**Background**

Contract cleaners and in-house crews in shops, schools and light industry need a walk-behind floor scrubber-dryer that wets, scrubs and dries a hard floor in one pass. The operator walks behind and steers; the machine drives itself forward on battery power. It is a middle-priced product, and 1,500 a year are planned.

The maker builds cleaning machines. It assembles, welds, machines and cuts metal in-house, and buys pressings, forgings, castings, plastics and rubber in all common processes, along with coatings, electronics and drives.

**Goals**

- Scrub a path 510 mm wide and dry one 850 mm wide.
- Carry 55 litres of clean water and take all of it back.
- Travel at up to 6 km/h.
- Run from 24 V with 1,350 W of rated drive power, for 3.5 hours at about half of that power.
- Climb 10 % ramps with water aboard, and hold there without current.
- Stop within 1.5 m on a level floor when the operator lets go, and have a separate emergency stop.
- Let the operator raise the scrubbing and drying units from behind the machine, with at most 300 N by foot or 100 N by hand.
- Let the parts that scrub and dry the floor be changed without tools.

**Constraints**

- Pass a doorway 950 mm clear.
- Length at most 1,400 mm; mass without water at most 210 kg, for tail lifts.
- Cross 10 mm door sills with the cleaning units raised.
- Hands rest 900 to 1,200 mm above the floor.
- Indoor use at 5 to 40 °C, wet every day with dirty water and detergent.
- Batteries and electrics must be reachable for service without taking the body apart.

---

## What the water and the ramp demand

I budget 190 kg dry, of which the batteries are 60 kg. With 55 litres that makes 245 kg. A 10 % ramp then pulls back with 245 × 9.81 × 0.0995 = 239 N. Rolling resistance at 2 % adds 48 N, so climbing takes about 290 N.

Two other cases shape the machine. A blocked suction hose puts the vacuum motor's full suction, which I take as 15 kPa, on the recovery tank: 570 N on its 220 mm lid opening alone. And an operator may stand on any pedal with 800 N.

## Where the heavy things go

| Choice | Taken | Rejected | Why it loses |
|---|---|---|---|
| Travel | One transaxle with differential | Two wheel motors | Two controllers and two brakes do the work of one |
| Batteries | Behind the axle, mean 193 mm | As far ahead of it | Moves the centre of mass forward 60 × 386 / 190 = 122 mm; I estimate only 98 mm in hand, so it tips onto the brush |
| Scrubbing | One 510 mm disc | Two small discs | A second drive, and an unscrubbed strip unless they overlap |
| Raising the brush | Foot pedal | Electric actuator | A foot manages the force |
| Tanks | Rotational moulding | Injection moulding | Hollow tanks need welded shells and large steel tools for 1,500 a year |

The clean water lies in two side tanks, joined by a balance pipe. Between them is a well 344 mm wide for two 12 V, 100 Ah blocks, each 306 mm across. The recovery tank sits on top and tilts 85° to the left on two hinges. This opens the well and the electrics' door. A column at the rear carries the console and houses the electrics.

## Turning the brush and the wheels

**Brush.** The deck floats with its own weight, about 21 kg, on the brush. With friction of 0.4 at a mean bristle radius of 0.197 m, that asks 206 × 0.4 × 0.197 = 16 N m. The 550 W gearmotor gives 22 N m at 180 rpm, and its gearbox bearings take the thrust.

**Wheels.** At 160 rpm, 200 mm wheels run at 6.0 km/h. Each wheel has 8 N m rated and 25 N m peak. The ramp needs 290 × 0.1 / 2 = 14.5 N m each, so it is a short-time load. Peak torque puts 16 × 25,000 / (π × 20³) = 16 MPa of shear in the plain 20 mm half shaft. The 1.5 N m motor brake becomes 33 N m through 22:1, or 330 N at the floor.

**Vacuum.** Lifting solid water 870 mm to the tank's inlet would take 8.5 kPa, which leaves room below 15 kPa. A float shuts the intake when the tank is full.

## Raising the deck with one foot

Two 8 mm steel arms carry the deck 422 mm ahead of their pivot; the pedal lies 415 mm behind it. Lifting takes 206 × 422 / 415 = 210 N, plus a little for the frame. Pushed left, the pedal catches under a hook. Heels on the arms let the raised deck droop by only 3° against them, so the brush hangs about 51 mm clear at its front and 30 mm at its rear. With 6° of droop the rim's front would stand at just over 60 mm, and the brush's 69 mm studs would catch on it. The 3° less lift it, 297 mm ahead of the pivot, by 297 × 0.0524 = 16 mm, to about 76 mm.

A person standing on the pedal loads its arm behind the gate: from the pad's rear edge, 800 N × 273 mm over a section of 8 × 27 mm gives 225 MPa, and at most 257 MPa with the twist from the pad's inner edge. That is beyond S235's yield, so this arm is S355.

## Keeping the rear blade on the floor

The squeegee is curved and swings 30° each way, so it follows in bends; a spring centres it. Its lift cable ends on a block in a slot. The lowered squeegee therefore stands on the floor, not on its cable. The hand lever passes over centre and needs about 30 N. The carrier's slots are open to the rear, so a caught bar pulls out.

## Mouldings that shrink, steel that does not

Rotomoulded parts scatter by about 1 %. Plates screwed to them have slots or wide holes; the body's M8 bolts pass 11 and 14 mm holes under large washers. Inserts sit in blind bosses, so none pierces a tank. The recovery tank has an 8 mm wall where the body has 6 mm: (8/6)³ makes it 2.4 times as stiff, and ribs help.

| Pieces | Material | Process |
|---|---|---|
| Body halves, column, front cover, console, recovery tank, lid | HDPE | Rotational moulding; generous corner radii |
| Chassis, lift frame, squeegee arm and carrier, lever, brackets, battery clamp | S235; pedal arm S355 | Laser-cut, bent, sawn or turned, welded where needed, powder coated |
| Back plate, tray, door, handle plate, switch plate, clamp ring, caster brackets | S235 | Laser-cut, some bent, zinc plated |
| Brush hub, bail and its fittings, sleeves, blade bands, slide block, exhaust pipe | Stainless 304 | Laser-cut, turned, bent or sawn |
| Springs | Stainless 304 | Coiled |
| Deck, squeegee bar | A356 | Gravity die cast with draft, then machined |
| Blades | Natural rubber | Die-cut flat |
| Pedal pad, battery mat | EPDM | Moulded; die-cut |
| Tank pipes, hose coupling | HDPE | Sawn pipe |
| Gaskets | Foam | Die-cut |
| Grips; panel plate; boards | Acetal; 5052; FR4 | Turned; laser-cut; circuit boards |

Drives, wheels, casters, brush, batteries, hoses, valves, contactors and the traction controller are bought.

## Stopping without the maker's own software

The bail's switch itself carries the current of the brush contactor and the water valve, and feeds the controller's interlock. Letting go stops travel, brush and water whatever the main and panel boards do. The controller brakes at 1.3 m/s², then sets the spring-applied brake. Only the rate of braking depends on the main board, whose tilt sensor lowers it downhill: a false signal at 6 km/h on the level would stretch the stop to 1.67² / 0.6 = 4.6 m, unless the operator hits the stop button. A latching button on the column breaks the whole control supply.

The motors draw 23, 21 and 13 A. A 100 A fuse sits on the battery post, and brush and vacuum have 30 A breakers. Four plugs, each keyed differently, join battery and motors to the column. Both tank hoses and the vacuum lead have slack for the tilt; the suction hose has slack for the swing.

## Building it and getting back in

The chassis is welded and coated first. Lift frame, squeegee arm, transaxle and casters follow, then body halves and column. The wired electrics tray is bolted in as a unit. Deck, batteries, console, recovery tank and squeegee come last.

For service, the drained tank tilts and the door's four screws come out. One hose clip comes off before a battery is lifted.

## Verdicts and weak spots

| Target | Verdict |
|---|---|
| 510 mm scrubbed, 850 mm dried | Met: 510 mm brush, 850 mm over the blade's ends |
| 55 litres out and back | To be tested; estimated 55.5 litres clean, 63.5 recovered; side tanks moulded 1 % small would hold only 55.5 × 0.97 = 53.8, so they must grow by at least 1.2 litres |
| 24 V, 1,350 W | Met: 550 + 500 + 300 W |
| 3.5 hours | Missed: 2,400 Wh / 675 W = 3.6 h only by emptying the batteries; 2.8 h at 80 % discharge, if 100 Ah is the five-hour rating; at that rate the blocks must grow to 675 × 3.5 / (0.8 × 24) = 123 Ah, at least 14 kg more in all; the mass limit leaves 20 kg, and their room in the well has to be worked out; the rating must be confirmed first, since 100 Ah over twenty hours is only about 85 Ah over five, and the blocks would then gain 60 × (123 / 85 − 1) = 27 kg, which is too much, so lighter lithium blocks would have to replace them and the casters' load be worked out anew |
| 6 km/h | Met: 6.0 km/h |
| 10 % ramp | Holding met, 330 N against 239 N, or 253 N with the larger batteries; motor heating on the climb to be tested |
| Stop in 1.5 m | 1.67² / 2.6 = 1.1 m; to be tested; missed, at 4.6 m, if the main board falsely signals a descent at full speed, until the axle is moved as told below |
| Emergency stop | Met: the button drops the brake in, whose 330 N stop 245 kg from 6 km/h in 245 × 1.67² / 660 = 1.0 m |
| Lifting effort | Met: about 230 N by foot, 30 N by hand; the squeegee guide will add to the pull by hand, which must then be measured |
| Wear parts without tools | Met: the rear blade has a latch; the front blade has five thumb screws, where socket heads would need a key; the brush's 69 mm studs pass under the front of the raised deck's rim at about 76 mm |
| Doorway, length, mass | Doorway and length met: 850 mm, about 1,270 mm; mass to be weighed: 190 kg by budget, at least 204 kg with the larger batteries, against 210 kg |
| 10 mm sills | Clearance met with the squeegee centred: 19 mm under the blade's tips, about 17 mm with its arm set fully down; missed when it is swung far, so a guide on the chassis must centre it as it rises; its shape and its room behind the casters have to be worked out; climbing isn't shown: square on and from rest, the drive wheels' 50 N m peak lifts only 50 / 0.0436 = 1,150 N over the edge, less than they carry with water, so the run-up must be worked out or the drive's peak torque raised |
| Hand height | Met: front bar at 1,051 mm |
| Wet indoor use | To be tested; the coated steel's edges are the risk; for 5 to 40 °C, the heat in the closed column and the batteries' loss in the cold are still to be calculated |
| Service access | Met for the batteries: with the tank tilted and the hose clip off, the 306 mm blocks pass the 321 mm beside the lead clips; met through the door for contactors and main board; missed for the traction controller, minus bar and two breakers, which sit outside the doorway and need the rear battery and the back plate out; they must move to where a door reaches them; their room in the column and the back plate's strength have to be worked out |
| Middle price | Not costed |

Two hazards stay open. With water aboard and the brush up, I estimate that the casters lift at 1.65 m/s². Down a 10 % ramp, braking at 1.3 plus gravity's 0.98 would exceed that, and the machine would drop onto its brush. A tilt sensor on the main board, wired to the traction controller, therefore switches it to a second mode, which is set to 3 km/h and 0.3 m/s². This stops the machine in 0.83² / 0.6 = 1.15 m and unloads the casters no more than on the level. The sensor has a gyro, since braking on the level at 1.3 m/s² looks like a 13 % ramp to a plain one. An operator who lets go just past the crest, still at 6 km/h, needs 1.67² / 0.6 = 4.6 m. The axle must therefore move forward until the casters stay down beyond 2.28 m/s²; full braking then serves downhill too, and the second mode can go. How far, and what grip that leaves for climbing, must be calculated. Under full suction, the tank's lid and the inlet elbow close in by an estimated 27 of their 30 mm. That is too near for an estimate: the tank's top needs ribs or the inlet pipe must be shorter, sized with creep included.

Not yet in the model that follows:

- Holding up its release: larger batteries, squeegee guide, regrouped electrics, larger side tanks, axle farther forward, more room under the lid.

design.py (build123d, millimetres) builds the pieces and their assembly, and ends with product, the parts list, where each made piece names the folder of its shop programs. Its other words: bodies: what moves as one, the first standing still; joins: how the copies of a body hold; joints: a tree, each at 0 in the pose drawn; after: joints that move first; holds_by: the pair that keeps a setting, or hand, or load; stops: copies that meet at the end of a range; loops: pins that close a linkage; followers: pushed along until they touch; rolls: how it runs on the floor; springs: their two ends; cables: drawn only; order: each copy with the way it comes from, and how far; show: about six seconds of the product at work; along: threaded on before the wire is fixed; slings: cloth or cord fast to two bodies; in_place: wound, tied or threaded where it sits; carries: the load of its use; yearly: how many are made in a year; spec: the ratings, loads, sizes and flows of such a product; turn: leaves its place by turning; drives: what moves each axis; tools: tool points with their payload. Part 1 of 5:

FILE: design.py
"""Walk-behind scrubber-dryer: 510 disc brush, 850 squeegee, 24 V traction.

The origin lies on the floor, 38 behind the drive axle; +x is the rear, -y the operator's left.
"""

import functools
import math

from build123d import *


CUT, KEEP = Mode.SUBTRACT, Mode.INTERSECT
X, Y, Z = Vector(1, 0, 0), Vector(0, 1, 0), Vector(0, 0, 1)
SIDES = (-1, 1)
FAR = 1200


def cos(degrees):
    return math.cos(math.radians(degrees))


def sin(degrees):
    return math.sin(math.radians(degrees))


def tan(degrees):
    return math.tan(math.radians(degrees))


# ---- Rotomouldings. Outlines are (x, z, corner radius), anticlockwise.
# The body is two halves and a column, each of which leaves a two-part mould
WALL = 6
EDGE_R, HIDDEN_R = 10, 14
CORNER_FILL, NOTCH_FILL, ACUTE_FILL, WEDGE_FILL = 0.8, 0.85, 0.92, 0.97  # powder gathers in corners: their inside radius falls by this share of the wall
TANK_WALL = 8  # the recovery tank bears the full suction when its hose is blocked
TANK_FILL, POCKET_ROOT = 0.9, 1.8  # the powder in that tank's corners, and at the foot of its hinge pockets
SIDE_Y = 255
NOSE_FOOT = (-461, 212)  # the shoulder line starts upright here
SHOULDER_ARCS = [(1400, 16.5), (327, 58), (1190, 9), (3400, 6.5)]  # radius, turn
HULL_SECTION = [(-130, -SIDE_Y, 0), (-48, -SIDE_Y, 300), (0, -246, 16), (49, -203, 40)]  # out from the shoulder line, y, radius
HULL_CROWN = 72
RELIEF_DEPTH, RELIEF_R = 10, 20
RELIEF_LINES = {  # the crescent on each flank, from its upper tip to its lower one
    "outer rim": [(480, 826), (337, 798), (190, 768), (35, 721), (-109, 653), (-232, 566), (-280, 444), (-225, 336), (-100, 311), (69, 302), (225, 300), (420, 298)],
    "outer floor": [(490, 803), (345, 772), (196, 729), (50, 659), (-60, 590), (-145, 522), (-175, 459), (-140, 406), (-50, 371), (75, 347), (220, 331), (425, 323)],
    "inner floor": [(495, 772), (354, 740), (240, 702), (140, 651), (73, 603), (28, 551), (17, 497), (45, 446), (125, 407), (215, 385), (310, 371), (440, 360)],
    "inner rim": [(500, 743), (362, 707), (260, 659), (175, 611), (125, 574), (89, 533), (79, 492), (102, 458), (160, 433), (230, 413), (320, 399), (445, 388)]}
SEAM_Z, SEAM_TILT, SEAM_GAP = 571, 1.8, 4
LEDGE, TANK_FLOOR = ([(x, SEAM_Z + x * tan(SEAM_TILT) + level * SEAM_GAP / 2 / cos(SEAM_TILT), r) for x, r in ends]
                     for level, ends in ((-1, [(314, 22), (-319, 20)]), (1, [(-316, 16), (312, 18)])))
CONSOLE_AT, CONSOLE_TILT, CONSOLE_BASE = (500, 0, 1010), 51, -106
UNDERSIDE_Z = 192
TANK_REAR_X, COLUMN_FRONT_X = 350, 357
WELL_Y, WING_Y, NOSE_Y = 172, 128, 1  # inner faces of a body half
NOSE_WALL = ((-455, 0, 330), (0.98, 0, -0.18))  # a point and the normal
BULGE, BULGE_RISE = [(296, -298, 40), (380, -366, 50), (532, -366, 40), (532, -50, 40), (296, -50, 40)], 66  # z, x; it holds water, and stiffens the inner wall
WALL_RIB, WALL_RIB_DEPTH = (250, 520, 110, 154, 20), 18
FLOOR_RIB_X, FLOOR_RIB, REAR_RIB_Z, REAR_RIB = (-64, 38, 168), (46, 37), 735, (42, 22)  # width and depth of the recovery tank's ribs at their closed ends
RIB_LENGTH, RIB_TAPER = 500, 1  # the ribs widen and deepen toward the right flank, where their cores leave
RIB_END_Y, RIB_DRAFT, RIB_R = -190, 12, 12  # the water passes the ribs' closed left ends on its way to the drain
BODY_OUTLINE = [(-600, 330, 0), (-352, 330, 36), (-322, 280, 150), (-304, 203, 16), (-30, 214, 60), (33, UNDERSIDE_Z, 40), (600, UNDERSIDE_Z, 0),
                (600, 1000, 0), (COLUMN_FRONT_X, 1000, 0), (COLUMN_FRONT_X, 645, 40), *LEDGE, (-338, 603, 16), (-600, 603, 0)]
TANK_OUTLINE = [(-600, 607, 0), (-335, 607, 20), *TANK_FLOOR, (TANK_REAR_X, 646, 36), (TANK_REAR_X, 1100, 0), (-600, 1100, 0)]
BACK_CENTRE, BACK_R = (-698, 770), 1150  # the arc of the body's rear edge
BACK_SLANT, BACK_SLANT_Y, RIGHT_SETBACK = 20, 200, 16
WING_FACET = ((COLUMN_FRONT_X, -SIDE_Y, 840), (0.7, -0.36, 0.62))  # a point and the normal
WING_STEP = [(358, 800), (432, 800), (382, 874), (358, 892)], (-172, -129)  # where the wing's shoulder steps up to the column: outline, and from y to y
WING_ROOF = ((440, 0, 480), (-0.77, 0, -0.64))  # roof of the hose channel
TANK_FACET = ((TANK_REAR_X, -SIDE_Y, 828), (0.67, -0.49, 0.555))
LEVEL_Y, LEVEL_ENDS, LEVEL_FLOOR = 222, (-5.9, -25.2), 6  # the level tube's groove, and its ends as angles on the rear arc
HINGE_X = (-139, 171)
HINGE_PADS = [(8.5, (5, 0, 4)), (2.5, (0, 0, 0))]  # depth, and lean that follows the relief
LID_AT, LID_TILT, LID_HOLE = (112, 0, 937), 5.5, 220
COVER_OUTLINE = [(-600, 200, 0), (-307, 200, 16), (-326, 279, 146), (-354, 326, 32), (-600, 326, 0)]
COVER_ROOM = [(-455, -205, 70), (-200, -205, 0), (-200, 205, 0), (-455, 205, 70)]  # x, y
FOOT_X = 340
COLUMN_OUTLINE = [(FOOT_X, UNDERSIDE_Z, 18), (378, UNDERSIDE_Z, 18), (446, 357, 200), (469, 454, 400), (488, 569, 400), (537, 965, 0),
                  (COLUMN_FRONT_X, 955, 18), (COLUMN_FRONT_X, 298, 30), (FOOT_X, 268, 20)]
CHIN_AT, CHIN_TILT, CHIN_R = (505, 0, 708), 45, 320  # the crowned face under the console
CHEEK = [(-168, 100, 0), (0, 100, 0), (0, 300, 0), (-124, 300, 0), (-124, 248, 12), (-168, 234, 16)]  # y, z
HOSE_RECESS_AT, HOSE_RECESS_NORMAL = (398, -123, 370), (0.34, -0.93, -0.11)
HOSE_RECESS = [(-30, -70, 25), (110, -50, 25), (110, 130, 25), (-30, 96, 25)]
COLUMN_PLAN = [(200, -124, 0), (425, -124, 200), (620, -92, 0), (620, 92, 0), (425, 124, 200), (200, 124, 0)]
POCKET_X = 445
POCKET_OUTLINE = [(-16, 456, 14), (62, 456, 14), (62, 690, 8), (-16, 690, 8)]  # y, z
SCOOP_AT, SCOOP_D = (518, 20, 645), 68
PEDAL_NOTCH = [(-26, 100, 0), (200, 100, 0), (200, 285, 0), (-26, 285, 14)]
HATCH, HATCH_SEAT, HATCH_REBATE = (-96, 96, 350, 594, 10), 10, 3.5  # the electrics stand in the column, behind this opening
COLUMN_DRAIN = (360, -70, UNDERSIDE_Z)

# ---- Console, in its own frame: u down the panel, y across, v out of the panel.
PANEL_T, FILM_T = 2, 0.3
CONSOLE_TOP = -PANEL_T - FILM_T
CONSOLE_PLAN = [(-20, -88, 22), (76, -110, 160), (260, -66, 0), (260, 66, 0), (76, 110, 160), (-20, 88, 22), (-34, 0, 200)]
CONSOLE_SIDE = [(-80, CONSOLE_BASE, 0), (210, CONSOLE_BASE, 13), (210, -81, 13), (174, -52, 6), (174, CONSOLE_TOP, 14), (-80, CONSOLE_TOP, 0)]
GRIP_D, GRIP_V = 36, -32
GRIP_PATH = [(143, -60, 0), (143, -160, 40), (55, -172, 180), (-68, -124, 40), (-84, 0, 600), (-68, 124, 40), (55, 172, 180), (143, 160, 40), (143, 60, 0)]
SPOKE_U, SPOKE_D = 30, 26
KEY_BOSS = ((568, 0, 828), 56, 40, 14)  # centre of its root, width, height and rise of its face
LID_WALL = 4
LID_SECTION = [(-9, -14, 0), (106.5, -14, 7), (106.5, 3, 2), (132, 3, 7), (132, 21, 7), (84, 21, 8), (74, 8, 6), (46, 8, 6), (36, 23, 8),
               (-9, 23, 0)]  # radius, height

# ---- Fixings
INSERTS = {5: (8, 12), 6: (9, 15), 8: (11, 18)}  # thread: hole and length of the heat-set insert, each in a blind moulded boss
BOSS_ROOTS = {"Left body": 3.2, "Right body": 3.2, "Recovery tank": 2.2}  # the radius in which powder gathers at the foot of a boss
BOSS_SHOULDERS = {"Recovery tank": 1.5}  # in a thick wall it gathers on the shoulder too, whose radius falls by so much
INSERT_FLANGES = {8: (20, 1.2)}  # diameter and thickness; it lies flush, and the plate that is bolted to it bears on it
KNURL = 0.4
WASHER_D, WASHER_T, NEAR_HOLE, FAR_HOLE = 24, 2, 11, 14  # ISO 7093 M8 over holes that take up the mouldings' 1 % of scatter
SHORT_SLOT, LONG_SLOT, CONSOLE_HOLE = 2, 2.6, 12  # the travel of slots, and the console's holes, which take up the same scatter
CLEAR = {3: 3.4, 4: 4.5, 5: 5.5, 6: 6.6, 8: 9, 12: 12.5}
COUNTERSINK = 2.24  # ISO 10642: head to thread
HEXAGONS = {5: (8, 3.5, 4.7), 6: (10, 4, 5.2), 8: (13, 5.3, 6.8), 12: (18, 7.5, 10.8)}  # across flats, bolt head, nut
SLEEVE_D, SLEEVE_FLANGE_D, SLEEVE_FLANGE, PIVOT_BORE, PIVOT_HOLE, EDGE_BREAK = 12, 22, 2, 12.1, 8.4, 0.4
LONG_SLEEVE, SHORT_SLEEVE = 10, 4.6
KEY_W, KEY_LENGTH, SHAFT_D, KEYWAY_TO = 6, 25, 20, 12.8  # DIN 6885 on a 20 shaft

# ---- Chassis
PLATE = 5
FRAME_Y = WELL_Y - PLATE
FRAME_REAR_X = 226
FLOOR_Z, LIP_X, FLOOR_END_X, FLOOR_NOTCH, VALVE_NOTCH = UNDERSIDE_Z - PLATE, -102, 326, 12, (276, -128)
LUG_T, POST_Z = 8, (510, 554)  # each side plate rises in a post, whose lug takes the handle's forces from the back plate
POST_END_X, POST_BOLT, LUG_BOLTS = COLUMN_FRONT_X + LUG_T, (265, 445), [(146, 519), (146, 545)]
SIDE_PLATE = [(-388, 222, 8), (-330, 222, 20), (-290, 204, 20), (-130, 204, 20), (-92, 130, 10), (120, 130, 10), (140, 106, 0), (FRAME_REAR_X, 106, 0),
              (FRAME_REAR_X, 168, 10), (VALVE_NOTCH[0], FLOOR_Z - 3, 4), (VALVE_NOTCH[0], 252, 20), (315, 292, 20), (315, POST_Z[0], 16), (POST_END_X, POST_Z[0], 3),
              (POST_END_X, POST_Z[1], 6), (232, POST_Z[1], 16), (190, 230, 40), (0, 230, 40), (-50, 280, 20), (-300, 280, 40), (-340, 302, 10), (-388, 302, 10)]
FOOT_BOLTS = [(-92, 228), (-54, 228)]  # y, z
REST_X, REST_Y, REST_T = (85, 175), 212, 6
SIDE_BOLTS = [(-240, 250), POST_BOLT]
COVER_BOLTS, COVER_Y = [(-350, 240), (-372, 285)], 205
BALANCE_AT, BALANCE_HALF, GLAND_HOLE, GLAND_BORE = (-165, 242), 218, 32, 25
AXLE_X = -38  # the wheels stand in the arch of the body's lower edge, ahead of the centre of mass with the deck up and a tank full
AXLE_Z, AXLE_SEAT_Z, AXLE_SEAT_T, AXLE_BOLT_X, AXLE_BOLT_Y = 100, 120, 10, 30, 185
WHEEL_D, WHEEL_W, WHEEL_Y, RIM_D, SPOKES = 200, 48, 234, 152, 5
HUB_SPAN = (4, 39)
CASTER_AT, CASTER_SWIVEL = (178, 138, 100), -30
REAR_CASTER = dict(d=75, width=25, height=100, trail=24, stem=12, length=25)
CASTER_PLATE_T = 6
TUBE_SIDE, TUBE_WALL = 25, 2

# ---- Deck and its lift
DECK_X, DECK_WALL, MOTOR_SEAT_Z, PILOT_D = -372, 5, 114, 62
DECK_SECTION = [(0, MOTOR_SEAT_Z, 0), (82, MOTOR_SEAT_Z, 8), (92, 110, 8), (150, 110, 400), (266, 97, 9), (268, 63, 3), (280, 58, 10), (285.6, 35, 30), (286, 27, 0)]
MOTOR_BOLT_R = 60
PAD_X, PAD_Y, PAD_Z = (-38, 54), (108, 182), 126
BRACKET_BOLT_X, BRACKET_BOLT_Y = 20, 124
NOZZLE_AT = (90, -60)
BRUSH_D, BRUSH_Z, STUD_R, STUD_TURN = 510, 60, 70, 16
HUB_D, HUB_T, HUB_TOP, HUB_SPIGOT, HUB_BOSS_D = 190, 5, 100, 32, 40
PIVOT_BACK = 10  # the deck hangs behind its centre of mass, so that it leans on the arms' heels when it is raised
LIFT_PIVOT, DECK_PIVOT = (60, 150), (DECK_X + PIVOT_BACK, 156)
ARM_Y, ARM_T, LIFT_ANGLE, DROP_ANGLE, PITCH_RANGE = 158, 8, 6.6, 2.5, (-3, 3)  # the raised deck droops so little that the brush's studs pass under its front
CROSS_AT, CROSS_SIDE = (95, 154), 30
PEDAL_PIVOT, PEDAL_SHIFT, BOSS_D, BOSS_BORE, BOSS_LENGTH = (128, 90), 8.5, 20, 8.2, 29.4
GATE_PLAY, NOTCH_PLAY, GATE_HOOK, GATE_LEAD = 1, 1.8, 2.5, 1.5  # the arm's play under the hook and beside it, the hook's height and its lead-in
PEDAL_ROOT_Z, PEDAL_DEPTH, PEDAL_END_X, PEDAL_TOP = 141.2, 27, 468, 209
PEDAL_SLOPES, PEDAL_KNEE_X = (6.2, 10.2), 330  # behind the battery it rises more steeply, and passes over the raised squeegee
PEDAL_SCREWS = [(436, 193), (452, 196)]
PEDAL_PAD = (446, 504, 48, 98, 217)  # x, x, y, y, underside

# ---- Squeegee
SQUEEGEE_PIVOT, SQUEEGEE_ARM_Y, SHEET = (180, 80), 33, 4
PIVOT_SLOT = 6  # arm and trim casters are set down by up to this much, which folds the rear blade 45 degrees from end to end
SWING_X, SWING_SLOT_R, SWING_RANGE = 238, 75, 30
CENTRING_ANGLE, CENTRING_SPAN, CENTRING_Z, SPRING_LUG = 52, (100, 164), 68, (14, 18)  # radii of the spring's ends about the swing pivot
CENTRING_WIRE, CENTRING_FREE = 1.6, 58
CARRIER_T = 6
BAR_FOOT, BAR_TOP, BAR_ROOF, BAR_WALL, BAR_DRAFT = 16, 50, 10, 6, 0.6
ARM_Z = BAR_TOP + CARRIER_T + 0.3
REAR_ARC, FRONT_ARC = (-245, 693), (-508, 900)  # centre x and radius of the two blade faces
BAR_END, LUG_START, BLADE_END, FRONT_END, FRONT_BAND_END = 36, 30, 37.6, 25, 24  # angles on those arcs
BLADE_TOP, BLADE_T, FRONT_BLADE_T, BLADE_SQUEEZE, BAND_T = 44, 4, 3, 0.3, 1.5
BLADE_R = REAR_ARC[1] - BLADE_SQUEEZE
BAND_R = BLADE_R + BLADE_T
FRONT_BLADE_R = FRONT_ARC[1] + BLADE_SQUEEZE - FRONT_BLADE_T
FRONT_BAND_R = FRONT_BLADE_R - BAND_T
FRONT_NOTCHES = [2.625 + 5.25 * k for k in range(-4, 4)]
BAND_Z, BAND_HOOK_Z, BAND_SPLIT, BAND_END = (19, BLADE_TOP), 48, -7.9, 36.9
BAR_RIM, LUG_ROOM = 5, 4  # the rim over blade and bands; the room under an end lug, in which they lift off the pins
BLADE_PINS, PIN_Z, PIN_D, PIN_HOLE = (-28, -13.6, 0, 13.6, 28), 26, 6, 5.96
PIN_LENGTH, PIN_CATCH = 12, 0.8  # how far a pin reaches into the band
BLADE_SLOT, FRONT_SLOT, NOTCH = (12, PIN_D, 2), (9, 5.5, 2), (6, 20, 2)  # width, height, corner
FRONT_SCREWS, FRONT_SCREW_Z = (-21, -10.5, 0, 10.5, 21), 31
LATCH_ANGLE, KEEPER_ANGLE, LATCH_Z = -5.2, -9.9, 31.5
SPIGOT_X, SPIGOT_D, SPIGOT_TOP = 421, 38, 92
CLAMP_KNOB, BRACKET_KNOB, TRIM_CASTER, ROLLER_AT, SPARE_BOSS = (409, 136), (388, 244), (464, 244), (316, 386, 58), (353, 310)
BRACKET_PEGS, BEAD_SPANS = [(387, 21.3), (404, -21.3)], [(-28.5, -22.8), (-18.5, 18.5), (22.8, 28.5)]  # x, and y from the bracket's middle; angles of the rim's bead
STEP_Z, TRIM_SWIVEL = 76, -118
SMALL_CASTER = dict(d=50, width=19, height=66, trail=22, stem=8, length=37)
LOWER_EYE, EYE_Y, EYE_T = (372, 76), (-3, 17), 4  # the rope runs down to the right, past the suction hose
SLIDE_BLOCK, SLIDE_PLAY, SLIDE_WEB, ROPE_SLACK = (12, 14), 0.5, 6, (-3, 28)  # the lower eye rides in a slot, so the squeegee floats
EYE_WASHER = (6.4, 18, 1.6)  # ISO 7093 M6

# ---- Squeegee lever
LEVER_PIVOT, UPPER_EYE, GRIP_AT, LEVER_Y, LEVER_TURN, TAKE_UP = (510, 505), (539, 480), (538, 421), 9.75, 122, 42  # the first part of its turn takes up the slack
LEVER_HALF, STOP_R, GRIP_HALF, GRIP_BORE, GRIP_END_D, GRIP_END_R = 11, 24, 42, 22, 24, 9
EYE_ANGLE = math.degrees(math.atan2(UPPER_EYE[1] - LEVER_PIVOT[1], UPPER_EYE[0] - LEVER_PIVOT[0]))
STOP_SHADOW = math.degrees(math.asin((LEVER_HALF + 5) / STOP_R))
STOP_ANGLE = EYE_ANGLE + LEVER_TURN + STOP_SHADOW
STOP_AT = (LEVER_PIVOT[0] + STOP_R * math.cos(math.radians(STOP_ANGLE)), LEVER_PIVOT[1] + STOP_R * math.sin(math.radians(STOP_ANGLE)))
BRACKET_Y, LEVER_SCREWS = 14, [(42, 492), (42, 526)]

# ---- Tanks, hoses and water; hinges and vacuum parts in the seam's frame
HINGE_Y, HINGE_LENGTH, LEAF_T, HINGE_SCREW, TANK_TILT = -257, 76, 1.9, (24, -222), 85
KNUCKLE_GAP = 1.5
BUMPER_X, BUMPER_Y, STAY_AT = (-240, 250), 212, (254, 0)
VACUUM_X, VACUUM_BOLT_R, GASKET_GAP, FAN_HEIGHT, RING_T = -170, 88, 5.5, 70, 3
GASKET_D, GASKET_T = 136, 8
MOTOR_KEY = (60, 5)  # reach and half width of the rib that clocks the vacuum motor in its ring
HORN_Y, ELBOW_R, EXHAUST_AT, EXHAUST_D, EXHAUST_Z = 45, 26, (-50, 45), 60, (178, 492)  # the damp air leaves under the chassis
HORN_END = EXHAUST_AT[0] - VACUUM_X - ELBOW_R - 2
STANDPIPE, FLOAT_REACH, FLOAT_TRAVEL, FLOAT_D = (50, -1, 220), 84, 40.5, 56  # diameter, foot, top
CUFF_GRIP = 20
INLET, DRAIN, STUB_D, STUB_FOOT, INLET_TOP = (104, -85), (-258, -76), 38, -36, 270
HOSE_D, HOSE_BORE, CUFF_BORE, HOSE_PITCH, HOSE_Y = 44, 34, 35.4, 7, -176
CLIP_ANGLES = (-2.5, -12)
CLIP_TWISTS, CLIP_BASE, CLIP_OUT, CUFF_ABOVE_CLIP, CUFF_LENGTH = (6, 0), 5, 20, 70, 136
COUPLING_AT = (80, 452)
LEVEL_TUBE_Y, LEVEL_TUBE_OUT, LEVEL_TUBE_D, LEVEL_HOLE = -221, 14, 9, 12
LEVEL_CLIPS = (-11.7, -17.2)
VENT_AT, FLANGE, WATER_HOSE_D = (160, 845), 3, 13
DRAIN_CAP_AT, FILLER_AT, FILLER_HOLE = (250, -214, UNDERSIDE_Z), (418, 192, 808), 44
VALVE_AT, OUTLET_Z, FILTER_Y = (302, -150, 159), 226, -92
UNION_TOP, UNION_SIDE, UNION_SEAL, UNION_COLLAR = 31, 26, 1.7, 2  # from the ball to the ends of the two G1/2 threads; the seal as squeezed
SOLENOID_AT = (LIP_X, -50, 213)

# ---- Electrics
BATTERY, TERMINAL_X, TERMINAL_Y = (168, 306, 211), -50, 110  # BCI group 27
BATTERY_X, BATTERY_Y = (66, 244), 13  # they weigh the casters down when the deck is raised
CLAMP_AT, MAT_T, ROD_LENGTH, FUSE_REACH = (sum(BATTERY_X) / 2, BATTERY_Y), 10, 260, 48
LEAD_CLIPS, LEAD_CLIP_D, LEAD_CLIP_DROP = [(190, 478), (40, 478)], 20, 20
BACK_PLATE_T, HATCH_GASKET_T = 5, 5
EAR_GUSSET = 55  # each ear of the back plate runs up to its top, and leads the handle's pull past the doorway
BACK_X = COLUMN_FRONT_X - BACK_PLATE_T
BACK_BOLTS, HARNESS_HOLE = [(y, z) for z in (318, 626) for y in (-88, 88)], 24
TRAY, TRAY_T, TRAY_SPACER = (-92, 92, 354, 590, 8), 3, (6.4, 12, 57)  # the electrics stand on a tray behind the back plate, and face its door
TRAY_X, TRAY_POSTS = COLUMN_FRONT_X + TRAY_SPACER[2], [(-84, 364), (-84, 421), (83, 364), (83, 580)]
DOORWAY, DOOR_LAP, DOOR_T, DOOR_GASKET_T, DOOR_SPACER = (-90, 46, 430, 596, 8), (8, 16), 3, 3, (4.3, 8, 2)  # above the batteries; the door laps it by so much at the sides and the ends
DOOR_SCREWS = [(y, z) for z in (DOORWAY[2] - DOOR_LAP[1] / 2, DOORWAY[3] + DOOR_LAP[1] / 2) for y in (-64, 22)]
CONTROLLER_AT, MAIN_BOARD_AT, MINUS_BAR_AT = (-20, 392), (-48, 549), (47, 392)
CONTACTOR_AT = [(y, 470) for y in (-67, -23, 21)]
BREAKER_AT, CHARGER_PLUG_AT = [(6, 538), (28, 538), (69, 402), (54, 470)], (22, 579)  # brush, vacuum, charger, control
PLUG_AT, PLUG_THREAD, PLUG_OUTLET = [(70, 452 + 34 * k) for k in range(4)], 24, (24, 0, 22)
PLUG_CODES = {"Traction": 60, "Battery": 100, "Brush": 140, "Vacuum": 180}  # the angle between the two keys of each connector
BUTTON_AT, BUTTON_THREAD, BUTTON_TRAVEL = (486, 785), 22, 4  # the stop button, on the column's right side
CONTROLLER_SCREW, PART_SCREW, BREAKER_SCREW, FOOT_T, MINUS_STUDS = 48, 30, 21, 5.5, (-18, -6, 6, 18)
MAIN_BOARD, PANEL_BOARD, BOARD_T, BOARD_EDGE, STANDOFF, POST_D = (80, 80), (100, 100), 1.6, 5, 12, 4.2
SUPPLY_PLUG, STOP_PLUG, THROTTLE_PLUG, PANEL_PLUG, COIL_PLUG = (-34, 2), (-22, 34), (35, -4), (0, 34), (-9, -34)  # no two on the board are alike
INHIBIT_PLUG, BAIL_PLUG, LINK_PLUG = (19, 34), (-35, -14), (6, 0)
SOCKET_AT, SOCKET_SCREW = (23, 635), 24

# ---- Console, in its own frame
PANEL_OUTLINE = [(-9, -76, 10), (70, -92, 200), (156, -66, 10), (156, 66, 10), (70, 92, 200), (-9, 76, 10)]
PANEL_SCREWS = [(u, side * y) for u, y in ((2, 66), (144, 56)) for side in SIDES]
OPENING = (10, 134, -68, 68, 16)
DISPLAY_U, PANEL_BOARD_U = 40, 66
PANEL_KEYS = [(70, -51), (70, 51), (110, -45), (110, -15), (110, 15), (110, 45)]
POWER_KEY = (70, 0)
PANEL_GASKET_T, PANEL_SPACER = 3, (5.3, 10, 2)  # the spacers bear on the inserts, and let the foam be squeezed by a third
CONSOLE_DRAINS, DRAIN_D = [(CONSOLE_SIDE[1][0] - CONSOLE_SIDE[1][2], side * 36, CONSOLE_BASE + CONSOLE_SIDE[1][2]) for side in SIDES], 5  # in its lowest corner
CONSOLE_SCREWS, CONSOLE_DUCT = [(u, side * y) for u, y in ((22, 48), (112, 34)) for side in SIDES], (72, 0)
CONSOLE_SLEEVE = (6.4, 10, 2 * WALL)  # through the walls of console and column, from steel to steel
HANDLE_PLATE, HANDLE_PLATE_T, RETAINERS = [(-4, -90, 12), (100, -90, 100), (184, -84, 12)], 6, [(150, side * 20) for side in SIDES]
SWITCH_PLATE_V, SWITCH_PLATE_T, SWITCH_FLANGE_Y = CONSOLE_BASE + WALL, 3, 61
BAIL_AXIS, BAIL_SHAFT_D, BAIL_D, BAIL_V, BAIL_LUG_Y, BAIL_TURN = (128, -84), 10, 7, -70, 101, 4.5
BAIL_SHAFT_HALF = BAIL_LUG_Y + ARM_T + 2
BAIL_PATH = [(128, -109, 0), (128, -180, 22), (20, -186, 200), (-76, -142, 26), (-84, 0, 0)]
BAIL_BORE, HUB_REACH, CROSS_PIN = BAIL_SHAFT_D + 0.05, 10, 4  # cam and lugs are pinned to the shaft
SPRING_D, SPRING_WIRE, SPRING_FREE = 12, 1.2, 34
CAM_Y, CAM_NOSE, SPRING_U, SPRING_LENGTH, SWITCH_AT = 49, 3, 148, 24, (88, -66.5)
PLUNGER_AT, PLUNGER_TRAVEL = (SWITCH_AT[0], SWITCH_FLANGE_Y - 6.5, BAIL_AXIS[1] + CAM_NOSE), 4


# ------------------------------------------------------------------ sketches and features

def track(points, inset=0, closed=True):
    """Edges through corners (a, b, radius), moved to their left by inset."""
    spots, count, corners = [Vector(p[0], p[1]) for p in points], len(points), []
    for k, here in enumerate(spots):
        before = (here - spots[k - 1]).normalized() if closed or k else (spots[1] - here).normalized()
        after = (spots[(k + 1) % count] - here).normalized() if closed or k < count - 1 else before
        turn = math.atan2(before.cross(after).Z, before.dot(after))
        left = (Z.cross(before) + Z.cross(after)).normalized()
        here += left * inset / math.cos(turn / 2)
        radius = points[k][2] if len(points[k]) > 2 else 0
        radius = max(radius - math.copysign(1, turn) * inset, 0) if radius else 0
        reach, bulge = radius * abs(math.tan(turn / 2)), math.copysign(radius / math.cos(turn / 2) - radius, turn)
        corners.append((here - before * reach, here + left * bulge, here + after * reach))
    edges = []
    for k, (start, middle, end) in enumerate(corners):
        if (end - start).length > 1e-6:
            edges.append(Edge.make_three_point_arc(start, middle, end))
        if (closed or k < count - 1) and (corners[(k + 1) % count][0] - end).length > 1e-6:
            edges.append(Edge.make_line(end, corners[(k + 1) % count][0]))
    return Wire(edges)


def outline(points, inset=0):
    return Face(track(points, inset))


def prism(sketch, along, start, end, mode=Mode.ADD):
    """Extrudes a sketch drawn in (y, z), (x, z) or (x, y) along X, Y or Z."""
    plane = Plane.YZ if along == X else Plane.XZ if along == Y else Plane.XY
    face = outline(sketch) if isinstance(sketch, list) else sketch
    return extrude((plane * face).translate(along * start), amount=end - start, dir=along, mode=mode)


def block(x0, x1, y0, y1, z0, z1, mode=Mode.ADD, r=0):
    return prism(oblong(x0, x1, y0, y1, r), Z, z0, z1, mode)


def rod(at, along, d, length, mode=Mode.ADD):
    return add(Solid.make_cylinder(d / 2, length, Plane(at, z_dir=along)), mode=mode)


def bore(at, along, d, depth):
    return rod(at, along, d, depth, CUT)


def turned(sketch, at=(0, 0, 0), along=Z, mode=Mode.ADD):
    """Revolves a sketch drawn in (radius, height) about an axis."""
    plane = Plane(at, z_dir=along)
    face = outline(sketch) if isinstance(sketch, list) else sketch
    return revolve(Plane(plane.origin, x_dir=plane.x_dir, z_dir=-plane.y_dir) * face, Axis(at, along), mode=mode)


def curved(sketch, centre_x, start, end, mode=Mode.ADD):
    """Carries a sketch drawn in (radius, z) from one angle to another about an upright axis."""
    plane = Plane((centre_x, 0, 0), x_dir=(cos(start), sin(start), 0), z_dir=(sin(start), -cos(start), 0))
    return revolve(plane * outline(sketch), Axis((centre_x, 0, 0), Z), end - start, mode=mode)


def tapered(points, z0, z1, inset, mode=Mode.ADD):
    """A drafted body: an outline at z0 that has moved in by inset at z1."""
    return add(Solid.make_loft([track(points).translate(Z * z0), track(points, inset).translate(Z * z1)], ruled=True), mode=mode)


def between(first, second):
    """The face between two tracks that run side by side."""
    return Face(Wire([*first.edges(), Edge.make_line(first @ 1, second @ 1), *second.edges(), Edge.make_line(second @ 0, first @ 0)]))


def strip(points, t):
    """The section of sheet that lies left of a line of corners, bent at an inside radius of t."""
    spots = [Vector(*p) for p in points]
    radii = [0, *(2 * t if (b - a).cross(c - b).Z > 0 else t for a, b, c in zip(spots, spots[1:], spots[2:])), 0]
    corners = [(*p, r) for p, r in zip(points, radii)]
    return between(track(corners, closed=False), track(corners, t, closed=False))


def oblong(a0, a1, b0, b1, r=0):
    return [(a0, b0, r), (a1, b0, r), (a1, b1, r), (a0, b1, r)]


def mirrored(points):
    """Closes a half outline that runs along +x on the -y side."""
    return points + [(p[0], -p[1], *p[2:]) for p in points[::-1]]


def arc_slot(centre, radius, start, end, width):
    spot = lambda r, a: Vector(centre[0] + r * cos(a), centre[1] + r * sin(a))
    tip = lambda a, way: spot(radius, a) + Vector(-sin(a), cos(a)) * way * width / 2
    inner, outer, middle = radius - width / 2, radius + width / 2, (start + end) / 2
    arcs = [(spot(outer, start), spot(outer, middle), spot(outer, end)), (spot(outer, end), tip(end, 1), spot(inner, end)),
            (spot(inner, end), spot(inner, middle), spot(inner, start)), (spot(inner, start), tip(start, -1), spot(outer, start))]
    return Face(Wire([Edge.make_three_point_arc(*arc) for arc in arcs]))


def hexagon(across_flats):
    return [(across_flats / 2 / cos(30) * cos(a), across_flats / 2 / cos(30) * sin(a)) for a in range(0, 360, 60)]


def stadium(span, width):
    half, r = (span + width) / 2, width / 2
    return [(-half, -r, r), (half, -r, r), (half, r, r), (-half, r, r)]


def holes(spots, along, d, depth):
    """Equal holes, each from its spot along one direction."""
    return add([Solid.make_cylinder(d / 2, depth, Plane(spot, z_dir=along)) for spot in spots], mode=CUT)


def shrink_slots(spots, along, d, depth, travel):
    """Slots for screws that go into a moulding; each points at the middle of the pattern, toward which the moulding shrinks."""
    spots = [Vector(spot) for spot in spots]
    middle = sum(spots, Vector()) / len(spots)
    for spot in spots:
        extrude(Plane(spot, x_dir=spot - middle, z_dir=along) * outline(stadium(travel, d)), amount=depth, dir=along, mode=CUT)


def pipe(path, d, mode=Mode.ADD):
    return sweep(Face(Wire.make_circle(d / 2, Plane(path @ 0, z_dir=path % 0))), path, mode=mode)


def facing(at, up=Z):
    """The place of a part whose own z axis points that way."""
    return Plane(at, z_dir=up).location


def beyond(plane, inset=0):
    """All that lies on the side of (point, normal) to which the normal points."""
    face = Plane(plane[0], z_dir=plane[1]).offset(-inset)
    return Solid.make_box(4 * FAR, 4 * FAR, 2 * FAR, face).translate(-2 * FAR * (face.x_dir + face.y_dir))


def creases(shape, least=28):
    """The edges at which two faces meet at more than that angle."""
    sides = {}
    for face in shape.faces():
        for edge in face.edges():
            sides.setdefault(edge, []).append(face)
    return ShapeList(e for e, f in sides.items() if len(f) == 2 and e.length > 1e-4 and f[0].normal_at(e @ 0.5).get_angle(f[1].normal_at(e @ 0.5)) > least)


def hump(part, wall, points, rise, draft, radius, inset, lean=Location()):
    """Raises a drafted and blended pad on a flat wall, whose z axis points outward, or sinks one if rise is below 0; lean tilts it against the wall."""
    way, frame = math.copysign(1, rise), Plane(wall.location * lean)
    levels = (-inset - way * (2 if frame == wall else 14), rise - inset)
    rims = [frame * Pos(Z=z) * track(points, way * (z * tan(draft) + inset / cos(draft))) for z in levels]
    add(Solid.make_loft(rims, ruled=True), mode=Mode.ADD if rise > 0 else CUT)
    around = outline(points, -12)
    for level, z, r in ((frame, rise - inset, radius - way * inset), (wall, -inset, radius + way * inset)):
        spots = [(edge, level.to_local_coords(edge @ 0.5)) for edge in creases(part.part)]
        fillet([edge for edge, at in spots if abs(at.Z - z) < 0.01 and around.is_inside((at.X, at.Y, 0)) and abs((edge % 0.5).dot(level.z_dir)) < 0.01], r)


def nearest(edges, point):
    return min(edges, key=lambda e: e.distance_to(point))


def across(point):
    return point[0], -point[1], point[2]


# ------------------------------------------------------------------ the skin
# Each function gives a moulding's outside, or with inset = WALL (TANK_WALL for the recovery tank) the room inside it.

@functools.cache
def hull(inset):
    """The form that tank, body and front cover share: one section carried along the shoulder line."""
    half = track(HULL_SECTION + [(HULL_CROWN + 23, 0, 860)] + [(n, -y, r) for n, y, r in HULL_SECTION[::-1]], inset, closed=False)
    section = Face(Wire([*half.edges(), Edge.make_line(half @ 1, half @ 0)]))
    depth = HULL_SECTION[0][0]
    at, turn = Vector(NOSE_FOOT[0], 0, NOSE_FOOT[1]), 0
    with BuildPart() as part:
        extrude(Plane(at, x_dir=-X, z_dir=-Z) * section, amount=100, dir=-Z)
        core = [Edge.make_line((at.X - depth, 0, at.Z - 100), (at.X - depth, 0, at.Z))]
        for radius, angle in SHOULDER_ARCS:
            out = Vector(-cos(turn), 0, sin(turn))
            centre = at - out * radius
            revolve(Plane(at, x_dir=out, z_dir=out.cross(Y)) * section, Axis(centre, Y), angle)
            core.append(Edge.make_three_point_arc(*(centre + Vector(-cos(turn + angle * f), 0, sin(turn + angle * f)) * (radius + depth) for f in (0, 0.5, 1))))
            turn += angle
            at = centre + Vector(-cos(turn), 0, sin(turn)) * radius
        out = Vector(-cos(turn), 0, sin(turn))
        extrude(Plane(at, x_dir=out, z_dir=out.cross(Y)) * section, amount=200, dir=Y.cross(out))
        corners = [core[-1] @ 1, core[-1] @ 1 + Y.cross(out) * 200, Vector(at.X + 200, 0, NOSE_FOOT[1] - 100), core[0] @ 0]
        core += [Edge.make_line(a, b) for a, b in zip(corners, corners[1:])]
        extrude(Face(Wire(core)), amount=SIDE_Y - inset, both=True)
    return part.part


@functools.cache
def relief(inset, side=-1):
    """The bevelled crescent that is sunk into a flank."""
    def crescent(y, flare):
        rims = []
        for name in ("outer", "inner"):
            pairs = zip(RELIEF_LINES[name + " floor"], RELIEF_LINES[name + " rim"])
            spots = [(a[0] + (b[0] - a[0]) * flare, side * y, a[1] + (b[1] - a[1]) * flare) for a, b in pairs]
            rims.append(Edge.make_spline(spots, parameters=list(range(len(spots)))))
        return Wire([rims[0], Edge.make_line(rims[0] @ 1, rims[1] @ 1), rims[1], Edge.make_line(rims[1] @ 0, rims[0] @ 0)])
    floor = SIDE_Y - RELIEF_DEPTH - inset * 1.02
    return Solid.make_loft([crescent(floor, 0), crescent(floor + RELIEF_DEPTH * 1.2, 1.2)], ruled=True)


@functools.cache
def flanked_hull(inset):
    """The hull with both reliefs, their creases blended."""
    with BuildPart() as part:
        add(hull(inset))
        add([relief(inset, side) for side in SIDES], mode=CUT)
        lines = [e for e in creases(part.part, 3) if abs(e.center().Y) > SIDE_Y - 20 and e.bounding_box().size.X > 100 and e.geom_type == GeomType.BSPLINE]
        floors = [e for e in lines if abs(e.center().Y) < SIDE_Y - inset - RELIEF_DEPTH / 2]
        fillet([e for e in lines if e not in floors], RELIEF_R - inset)
        fillet([nearest(part.edges(), e @ 0.5) for e in floors], RELIEF_R + inset)
    return part.part


def on_back(angle, y, out=0):
    """A point by its angle on the body's rear arc, out from that arc."""
    return Vector(BACK_CENTRE[0], y, BACK_CENTRE[1]) + back_normal(angle) * (BACK_R + out)


def back_normal(angle):
    return Vector(cos(angle), 0, sin(angle))


def well_side(inset):
    """All that lies left of the body half's inner faces: nose, side tank and wing."""
    zones = []
    for (at, normal), y, x0, x1 in ((NOSE_WALL, NOSE_Y, -700, 100), (WING_ROOF, WING_Y, 100, 700)):
        inward = -Vector(normal).normalized()
        ramp = [(-FAR, -400), (FAR, -400), (FAR, -y), (12, -y, 22), (0, -WELL_Y, 12), (-FAR, -WELL_Y)]
        with BuildPart() as zone:
            extrude(Plane(at, x_dir=inward, z_dir=inward.cross(Y)) * outline(ramp, inset), amount=FAR, both=True)
            block(x0, x1, -500, 10, 100, 1100, KEEP)
        zones.append(zone.part)
    return zones[0].fuse(zones[1]).clean()


def level_groove(inset):
    """The level tube's groove and the seats of its elbows; open to the left, so that it leaves the mould."""
    top, foot = LEVEL_ENDS
    section = [(LEVEL_FLOOR, -SIDE_Y - 20), (60, -SIDE_Y - 20), (60, -LEVEL_Y + 50), (LEVEL_FLOOR, -LEVEL_Y + 8, 8)]
    with BuildPart() as part:
        start = Plane(on_back(top, 0), x_dir=back_normal(top), z_dir=back_normal(top).cross(Y))
        revolve(start * outline(section, -inset), Axis((BACK_CENTRE[0], 0, BACK_CENTRE[1]), Y), top - foot)
        for angle in LEVEL_ENDS:
            seat = Plane(on_back(angle, -LEVEL_Y - 20, LEVEL_FLOOR - 1 - inset), x_dir=Y, z_dir=back_normal(angle))
            width = 26 + 0.83 * inset
            add(Solid.make_loft([seat.offset(rise) * track(stadium(40, width + 2 * rise)) for rise in (0, 30)], ruled=True))
    return part.part


def hinge_pockets(inset):
    """Shallow pads in the left flank, one at each hinge."""
    with BuildPart() as part:
        for x, (depth, lean) in zip(HINGE_X, HINGE_PADS):
            floor = seam() * Location((x, -SIDE_Y + depth + inset, 0), lean) * Plane.XZ.location
            add(Solid.make_loft([floor * Pos(Z=rise) * track(oblong(-50, 50, -17, 17, 6), -2 * rise - 0.24 * inset) for rise in (0, 12)], ruled=True))
    return part.part


def pocket_roots(inset):
    """The powder that gathers where the hinge pockets meet the recovery tank's floor."""
    low, leg = SEAM_GAP / 2 + inset - POCKET_ROOT, 3 * POCKET_ROOT
    wedge = Plane.YZ * Pos(-POCKET_ROOT, low) * outline([(0, 0), (leg, 0), (0, leg)])
    with BuildPart() as part:
        for x, (depth, lean) in zip(HINGE_X, HINGE_PADS):
            extrude(seam() * Location((x, -SIDE_Y + depth + inset, 0), lean) * wedge, amount=54, both=True)
    return part.part


def seam():
    """The middle of the gap between body and recovery tank; it rises to the rear."""
    return Location((0, 0, SEAM_Z), (0, -SEAM_TILT, 0))


@functools.cache
def body_skin(inset, side=-1):
    """A body half, drawn on the left; the right one ends shorter, and has no groove or hinge pads."""
    radius = BACK_R - RIGHT_SETBACK * (side > 0)
    slant = tan(BACK_SLANT)
    ridge = radius + (SIDE_Y - BACK_SLANT_Y) * slant
    with BuildPart() as part:
        prism(outline(BODY_OUTLINE, inset), Y, -SIDE_Y - 15, 10)
        back = [(FAR + 400, 40), (ridge, 40), (ridge, -BACK_SLANT_Y, 36), (radius - 40 * slant, -SIDE_Y - 40), (FAR + 400, -SIDE_Y - 40)]
        revolve(Plane(on_back(20, 0, -BACK_R), x_dir=back_normal(20), z_dir=back_normal(20).cross(Y)) * outline(back, -inset), Axis(on_back(0, 0, -BACK_R), Y), 70,
                mode=CUT)
        add(beyond(WING_FACET, inset), mode=CUT)
        fillet([nearest(part.edges(), spot) for spot in ((COLUMN_FRONT_X, -130, 900), (320, -130, UNDERSIDE_Z))], 20 - inset)
        fillet(nearest(part.edges(), (470, -130, 780)), 30 - inset)
        add(well_side(inset), mode=KEEP)
        fillet([e for e in creases(part.part) if e.bounding_box().min.Y > -SIDE_Y and e.bounding_box().max.X > -590], HIDDEN_R - inset * WEDGE_FILL)
        add(flanked_hull(inset), mode=KEEP)
        fillet(creases(part.part), EDGE_R - inset * CORNER_FILL)
        for points, rise in ((BULGE, BULGE_RISE), (oblong(*WALL_RIB), -WALL_RIB_DEPTH)):
            hump(part, Plane((0, -WELL_Y, 0), x_dir=Z, z_dir=Y), points, rise, RIB_DRAFT, EDGE_R, inset)
        with BuildPart() as step:
            prism(outline(WING_STEP[0], inset), Y, WING_STEP[1][0] + inset, WING_STEP[1][1] - inset)
            fillet(step.edges(), EDGE_R - inset * ACUTE_FILL)
        if side < 0:
            add([level_groove(inset), hinge_pockets(inset)], mode=CUT)
        else:
            mirror(about=Plane.XZ, mode=Mode.REPLACE)
    return part.part


def lid_seat():
    return Plane(LID_AT, x_dir=(cos(LID_TILT), 0, sin(LID_TILT)), z_dir=(-sin(LID_TILT), 0, cos(LID_TILT)))


def tank_ribs():
    """Wall, width and depth of each rib. They run out in the right flank, where they are the grips for tilting the tank."""
    floor = Plane(seam())
    return ([(Plane(on_seam(x, 0, SEAM_GAP / 2), x_dir=-floor.x_dir, z_dir=-floor.z_dir), *FLOOR_RIB) for x in FLOOR_RIB_X]
            + [(Plane((TANK_REAR_X, 0, REAR_RIB_Z), x_dir=-Z, z_dir=X), *REAR_RIB)])


@functools.cache
def tank_skin(inset):
    with BuildPart() as part:
        prism(outline(TANK_OUTLINE, inset), Y, -SIDE_Y - 10, SIDE_Y + 10)
        for facet in (TANK_FACET, [across(v) for v in TANK_FACET]):
            add(beyond(facet, inset), mode=CUT)
        fillet([nearest(part.edges(), (TANK_REAR_X, side * 180, 900)) for side in SIDES], 40 - inset)
        for wall, width, depth in tank_ribs():
            near, far = width / 2, width / 2 + RIB_LENGTH * tan(RIB_TAPER)
            plan = [(-near, RIB_END_Y, near - 2), (near, RIB_END_Y, near - 2), (far, RIB_END_Y + RIB_LENGTH, near), (-far, RIB_END_Y + RIB_LENGTH, near)]
            hump(part, wall, plan, -depth, RIB_DRAFT, RIB_R, inset, Pos(Y=RIB_END_Y) * Rot(-RIB_TAPER, 0, 0) * Pos(Y=-RIB_END_Y))
        add(flanked_hull(inset), mode=KEEP)
        add(beyond((LID_AT, lid_seat().z_dir), inset), mode=CUT)
        fillet(creases(part.part), EDGE_R - inset * TANK_FILL)
        add(hinge_pockets(inset), mode=CUT)
        if inset:
            add(pocket_roots(inset), mode=CUT)
    return part.part


@functools.cache
def cover_skin(inset):
    with BuildPart() as part:
        prism(outline(COVER_OUTLINE, inset), Y, -SIDE_Y - 10, SIDE_Y + 10)
        prism(outline(COVER_ROOM, -inset), Z, 0, FAR, CUT)
        fillet([e for e in creases(part.part) if abs(e.center().Y) < SIDE_Y - 20 and e.center().X > -520], HIDDEN_R - inset)
        add(hull(inset), mode=KEEP)
        fillet(creases(part.part), EDGE_R - inset * CORNER_FILL)
    return part.part


def hose_recess(inset):
    """The shallow wedge in the column's left side along which the hoses run in."""
    normal = Vector(HOSE_RECESS_NORMAL).normalized()
    floor = Plane(HOSE_RECESS_AT, x_dir=Z.cross(normal), z_dir=normal).offset(-inset)
    with BuildPart() as part:
        add(Solid.make_loft([floor.offset(rise) * track(HOSE_RECESS, -1.5 * rise - 0.3 * inset) for rise in (0, 40)], ruled=True))
        fillet(part.faces().sort_by(Axis((0, 0, 0), normal))[0].edges(), 20 + inset)
    return part.part

@functools.cache
def column_skin(inset):
    slope, up = Vector(cos(CHIN_TILT), 0, sin(CHIN_TILT)), Plane(console_frame()).z_dir
    with BuildPart() as part:
        prism(outline(COLUMN_OUTLINE, inset), Y, -200, 200)
        with BuildPart():
            rod(Vector(CHIN_AT) + slope.cross(Y) * CHIN_R - slope * 300, slope, 2 * (CHIN_R - inset), 600)
            block(POCKET_X, 700, -200, 200, 600, 900, KEEP)
        add(beyond((on_console(0, 0, CONSOLE_BASE), up), inset), mode=CUT)
        for spot, r in ((CHIN_AT, 20 + inset), ((570, 0, 768), 16 - inset), ((404, 0, 958), 18 - inset)):
            fillet(nearest(part.edges(), spot), r)
        with BuildPart(mode=KEEP):
            prism(outline(COLUMN_PLAN, inset), Z, 0, FAR)
            prism(outline(CHEEK, inset), X, 250, 407)
        add(hose_recess(inset), mode=CUT)
        fillet(set(creases(part.part, 5)) - set(creases(part.part, 60)), 24 - inset)
        fillet(creases(part.part), HIDDEN_R - inset)
        prism(outline(PEDAL_NOTCH, -inset), X, 0, FAR, CUT)
        with BuildPart(mode=CUT) as pocket:
            prism(outline(POCKET_OUTLINE, -inset), X, POCKET_X - inset, FAR)
            fillet(pocket.faces().sort_by(Axis.X)[0].edges(), 6 + inset)
        bore(SCOOP_AT, Y, SCOOP_D + 2 * inset, 200)
        fillet(creases(part.part), EDGE_R - inset * NOTCH_FILL)
        levels = ((HATCH_REBATE + inset, 0.35 * inset), (inset - 0.5, 1.25 * inset))  # depth, and the slope that the rebate leaves inside
        add(Solid.make_loft([Plane.YZ.offset(COLUMN_FRONT_X + depth) * track(oblong(*HATCH), -HATCH_SEAT - 1 - spread) for depth, spread in levels], ruled=True), mode=CUT)
    return part.part


def console_frame():
    return Location(CONSOLE_AT, (0, CONSOLE_TILT, 0))


@functools.cache
def console_skin(inset):
    with BuildPart() as part:
        prism(outline(CONSOLE_SIDE, inset), Y, -200, 200)
        prism(outline(CONSOLE_PLAN, inset), Z, -200, 50, KEEP)
        fillet(creases(part.part), EDGE_R - inset * CORNER_FILL)
        pipe(track(GRIP_PATH, closed=False).translate(Z * GRIP_V), GRIP_D - 2 * inset)
        rod((SPOKE_U, -161, GRIP_V), Y, SPOKE_D - 2 * inset, 322)
        fillet(creases(part.part, 15), 4 + inset)
        at, width, height, rise = KEY_BOSS
        with BuildPart() as boss:
            rims = [Plane.YZ.offset(at[0] + rise - inset - drop) * Pos(0, at[2]) * track([(-w, -h, 6), (w, -h, 6), (w, h, 6), (-w, h, 6)], inset * 0.4 - drop * 0.8)
                    for drop in (0, 2 * rise) for w, h in [(width / 2, height / 2)]]
            add(console_frame().inverse() * Solid.make_loft(rims, ruled=True))
            block(0, 300, -100, 100, CONSOLE_BASE + 22, 0, KEEP)
            face, r = console_frame().inverse() * facing((at[0] + rise - inset, 0, at[2]), X), 11 + inset / 3
            turned([(0, -1), (r - 1.5, -1), (r + 1.5, 1), (0, 1)], face.position, Plane(face).z_dir, CUT)
        fillet(nearest(part.edges(), (CONSOLE_SIDE[4][0] - inset, 0, -39 - inset)), 1 + inset)
    return part.part


def lid_skin(inset):
    with BuildPart() as part:
        turned((outline(LID_SECTION, inset) & outline(oblong(0, 200, -50, 50))).face())
    return part.part


# ------------------------------------------------------------------ seats
# A seat lies at an insert's mouth, with its z axis out of the moulding.

def on_seam(x, y, z):
    return (seam() * Pos(x, y, z)).position


def on_console(u, y, v):
    return (console_frame() * Pos(u, y, v)).position


def spots_round(radius, count, start=0):
    return [(radius * cos(start + k * 360 / count), radius * sin(start + k * 360 / count)) for k in range(count)]


def foot_seats(side):
    return [facing((x, side * REST_Y, UNDERSIDE_Z), -Z) for x in REST_X]


def side_seats(side):
    return [facing((x, side * WELL_Y, z), -side * Y) for x, z in SIDE_BOLTS]


def stay_seat():
    return seam() * Plane((*STAY_AT, SEAM_GAP / 2), x_dir=-X, z_dir=-Z).location


def hinge_seats(level):
    """On the body's ledge (-1) or under the tank (1)."""
    return [seam() * facing((x + side * HINGE_SCREW[0], HINGE_SCREW[1], level * SEAM_GAP / 2), -level * Z) for x in HINGE_X for side in SIDES]


def back_seat(angle, y, out):
    return Plane(on_back(angle, y, out), x_dir=Y, z_dir=back_normal(angle)).location


def clip_seats():
    return [back_seat(angle, HOSE_Y, (SIDE_Y - BACK_SLANT_Y) * tan(BACK_SLANT)) * Rot(0, 0, twist) for angle, twist in zip(CLIP_ANGLES, CLIP_TWISTS)]


def coupling_seat():
    return Plane((COUPLING_AT[0], -WELL_Y, COUPLING_AT[1]), x_dir=Z, z_dir=Y).location


def level_seats():
    return [back_seat(angle, LEVEL_TUBE_Y, LEVEL_FLOOR - 1) for angle in LEVEL_ENDS]


def bumper_seats():
    return [seam() * Pos(x, BUMPER_Y, -SEAM_GAP / 2) for x in BUMPER_X]


def filler_seat():
    at, normal = (Vector(across(v)) for v in WING_FACET)
    return facing(Vector(FILLER_AT).project_to_plane(Plane(at, z_dir=normal)), normal)


def drain_seat(side):
    return facing(across(DRAIN_CAP_AT) if side > 0 else DRAIN_CAP_AT, -Z)


def button_seat():
    start, end = (Vector(*corner[:2]) for corner in COLUMN_PLAN[4:2:-1])
    at = start + (end - start) * (BUTTON_AT[0] - start.X) / (end.X - start.X)
    return facing(at + Z * BUTTON_AT[1], Z.cross(end - start))


def gland_seat(side):
    return facing((BALANCE_AT[0], side * WELL_Y, BALANCE_AT[1]), -side * Y)


def outlet_seat():
    return facing((VALVE_AT[0], -WELL_Y, OUTLET_Z), Y)


def lead_clip_seats():
    return [Plane((x, WELL_Y, z + LEAD_CLIP_DROP), x_dir=-Z, z_dir=-Y).location for x, z in LEAD_CLIPS]


def cover_seats(side):
    return [facing((x, side * COVER_Y, z), -side * Y) for x, z in COVER_BOLTS]


def column_foot_seats():
    return [facing((FOOT_X, y, z), -X) for y, z in FOOT_BOLTS]


def back_plate_seats():
    return [facing((COLUMN_FRONT_X, y, z), -X) for y, z in BACK_BOLTS]


def console_seats():
    return [console_frame() * Pos(u, y, CONSOLE_BASE) for u, y in CONSOLE_SCREWS]


def retainer_seats():
    return [console_frame() * Pos(u, y, CONSOLE_BASE) for u, y in RETAINERS]


def lever_seats():
    return [facing((POCKET_X, y, z), X) for y, z in LEVER_SCREWS]


def socket_seats():
    return [facing((POCKET_X, SOCKET_AT[0], SOCKET_AT[1] + side * SOCKET_SCREW), X) for side in SIDES]


def vacuum_seats():
    return [seam() * facing((VACUUM_X + x, y, SEAM_GAP / 2), -Z) for x, y in spots_round(VACUUM_BOLT_R, 3, 180)]


def panel_seats():
    return [Pos(u, y, CONSOLE_TOP) for u, y in PANEL_SCREWS]


def insert_seats():
    """For each thread, the moulding and the seat of every insert."""
    table = {5: [("Left body", hinge_seats(-1) + clip_seats() + [coupling_seat()]), ("Recovery tank", hinge_seats(1)), ("Column", socket_seats()),
                 ("Console", [console_frame() * seat for seat in panel_seats()]), ("Right body", lead_clip_seats())],
             6: [("Front cover", cover_seats(-1) + cover_seats(1)), ("Column", lever_seats()), ("Recovery tank", vacuum_seats())],
             8: [("Left body", foot_seats(-1) + side_seats(-1)), ("Right body", foot_seats(1) + side_seats(1)), ("Column", column_foot_seats() + back_plate_seats()),
                 ("Recovery tank", [stay_seat()])]}
    return {thread: [(host, seat) for host, seats in rows for seat in seats] for thread, rows in table.items()}


def bores_for(seats, d, depth=WALL + 3):
    """Holes as (mouth, direction, diameter, depth)."""
    return [(seat.position, -Plane(seat).z_dir, d, depth) for seat in seats]


def insert_boss(thread, inset, root=0, shoulder=0):
    """The blind hole that a round-nosed pin in the mould leaves, or with inset = WALL the boss that forms round it: no insert pierces a wall."""
    d, length = INSERTS[thread]
    r, wall = d / 2 + inset, 0.1 - inset
    foot = [(r, wall, root), (r + root, wall), (r + root, 0.5)] if root else [(r, 0.5)]
    with BuildPart() as part:
        turned([(0, -length - r), (r, -length - r, r - 0.5 - shoulder), *foot, (0, 0.5)])
        if thread in INSERT_FLANGES and not inset:
            flange_d, flange_t = INSERT_FLANGES[thread]
            rod((0, 0, -flange_t), Z, flange_d, flange_t + 0.5)
    return part.part


def insert_bosses(host, frame=Location(), wall=WALL):
    """Seat, hole and boss of each insert in a moulding."""
    seats = [(thread, frame.inverse() * seat) for thread, rows in insert_seats().items() for name, seat in rows if name == host]
    root = lambda thread: BOSS_ROOTS.get(host, 1.5) + (thread in INSERT_FLANGES) * 1.5
    return [(seat, seat * insert_boss(thread, 0), seat * insert_boss(thread, wall, root(thread), BOSS_SHOULDERS.get(host, 0))) for thread, seat in seats]


def body_bores(side):
    vent = facing((COLUMN_FRONT_X, side * VENT_AT[0], VENT_AT[1]), -X)
    shared = bores_for([gland_seat(side)], GLAND_HOLE) + bores_for([vent], 3) + bores_for([drain_seat(side)], 30)
    if side > 0:
        return shared + bores_for([filler_seat()], FILLER_HOLE) + bores_for(bumper_seats(), 8)
    return shared + bores_for(level_seats(), LEVEL_HOLE) + bores_for([outlet_seat()], GLAND_HOLE)


def tank_bores():
    ports = [((VACUUM_X, 0), STANDPIPE[0]), (INLET, STUB_D), (DRAIN, STUB_D)]
    return [hole for at, d in ports for hole in bores_for([facing((*at, SEAM_GAP / 2), -Z)], d, TANK_WALL + 3)]


def cover_bores():
    return bores_for([facing((COVER_ROOM[0][0], 0, 270), X)], 3)  # the mould's vent


def column_bores():
    ducts = [console_frame() * Pos(*CONSOLE_DUCT, CONSOLE_BASE), facing((POCKET_X, *SOCKET_AT), X)]
    return (bores_for(ducts, HARNESS_HOLE) + bores_for([button_seat()], BUTTON_THREAD + 0.5) + bores_for([facing(COLUMN_DRAIN, -Z)], 6)
            + bores_for(console_seats(), CONSOLE_HOLE) + bores_for(retainer_seats(), CLEAR[5]))


def console_bores():
    under = lambda spots: [facing((*spot, CONSOLE_BASE), -Z) for spot in spots]
    pivots = [facing((BAIL_AXIS[0], side * BAIL_LUG_Y, BAIL_AXIS[1]), side * Y) for side in SIDES]
    down = Vector(sin(CONSOLE_TILT), 0, -cos(CONSOLE_TILT))
    drains = [facing(Vector(centre) + down * CONSOLE_SIDE[1][2], down) for centre in CONSOLE_DRAINS]
    return (bores_for(under(CONSOLE_SCREWS), CONSOLE_HOLE) + bores_for(under([CONSOLE_DUCT]), HARNESS_HOLE) + bores_for(pivots, BAIL_SHAFT_D + 0.3, 16)
            + bores_for(drains, DRAIN_D))


# ------------------------------------------------------------------ rotomouldings

def shell(outside, inside, bores=(), bosses=()):
    add(outside)
    add(inside - [boss for _, _, boss in bosses] if bosses else inside, mode=CUT)
    if bosses:
        add([hole for _, hole, _ in bosses], mode=CUT)
    if bores:
        add([Solid.make_cylinder(d / 2, depth + 0.5, Plane(at - along * 0.5, z_dir=along)) for at, along, d, depth in bores], mode=CUT)


def make_left_body():
    with BuildPart() as part:
        shell(body_skin(0, -1), body_skin(WALL, -1), body_bores(-1), insert_bosses("Left body"))
    return part.part
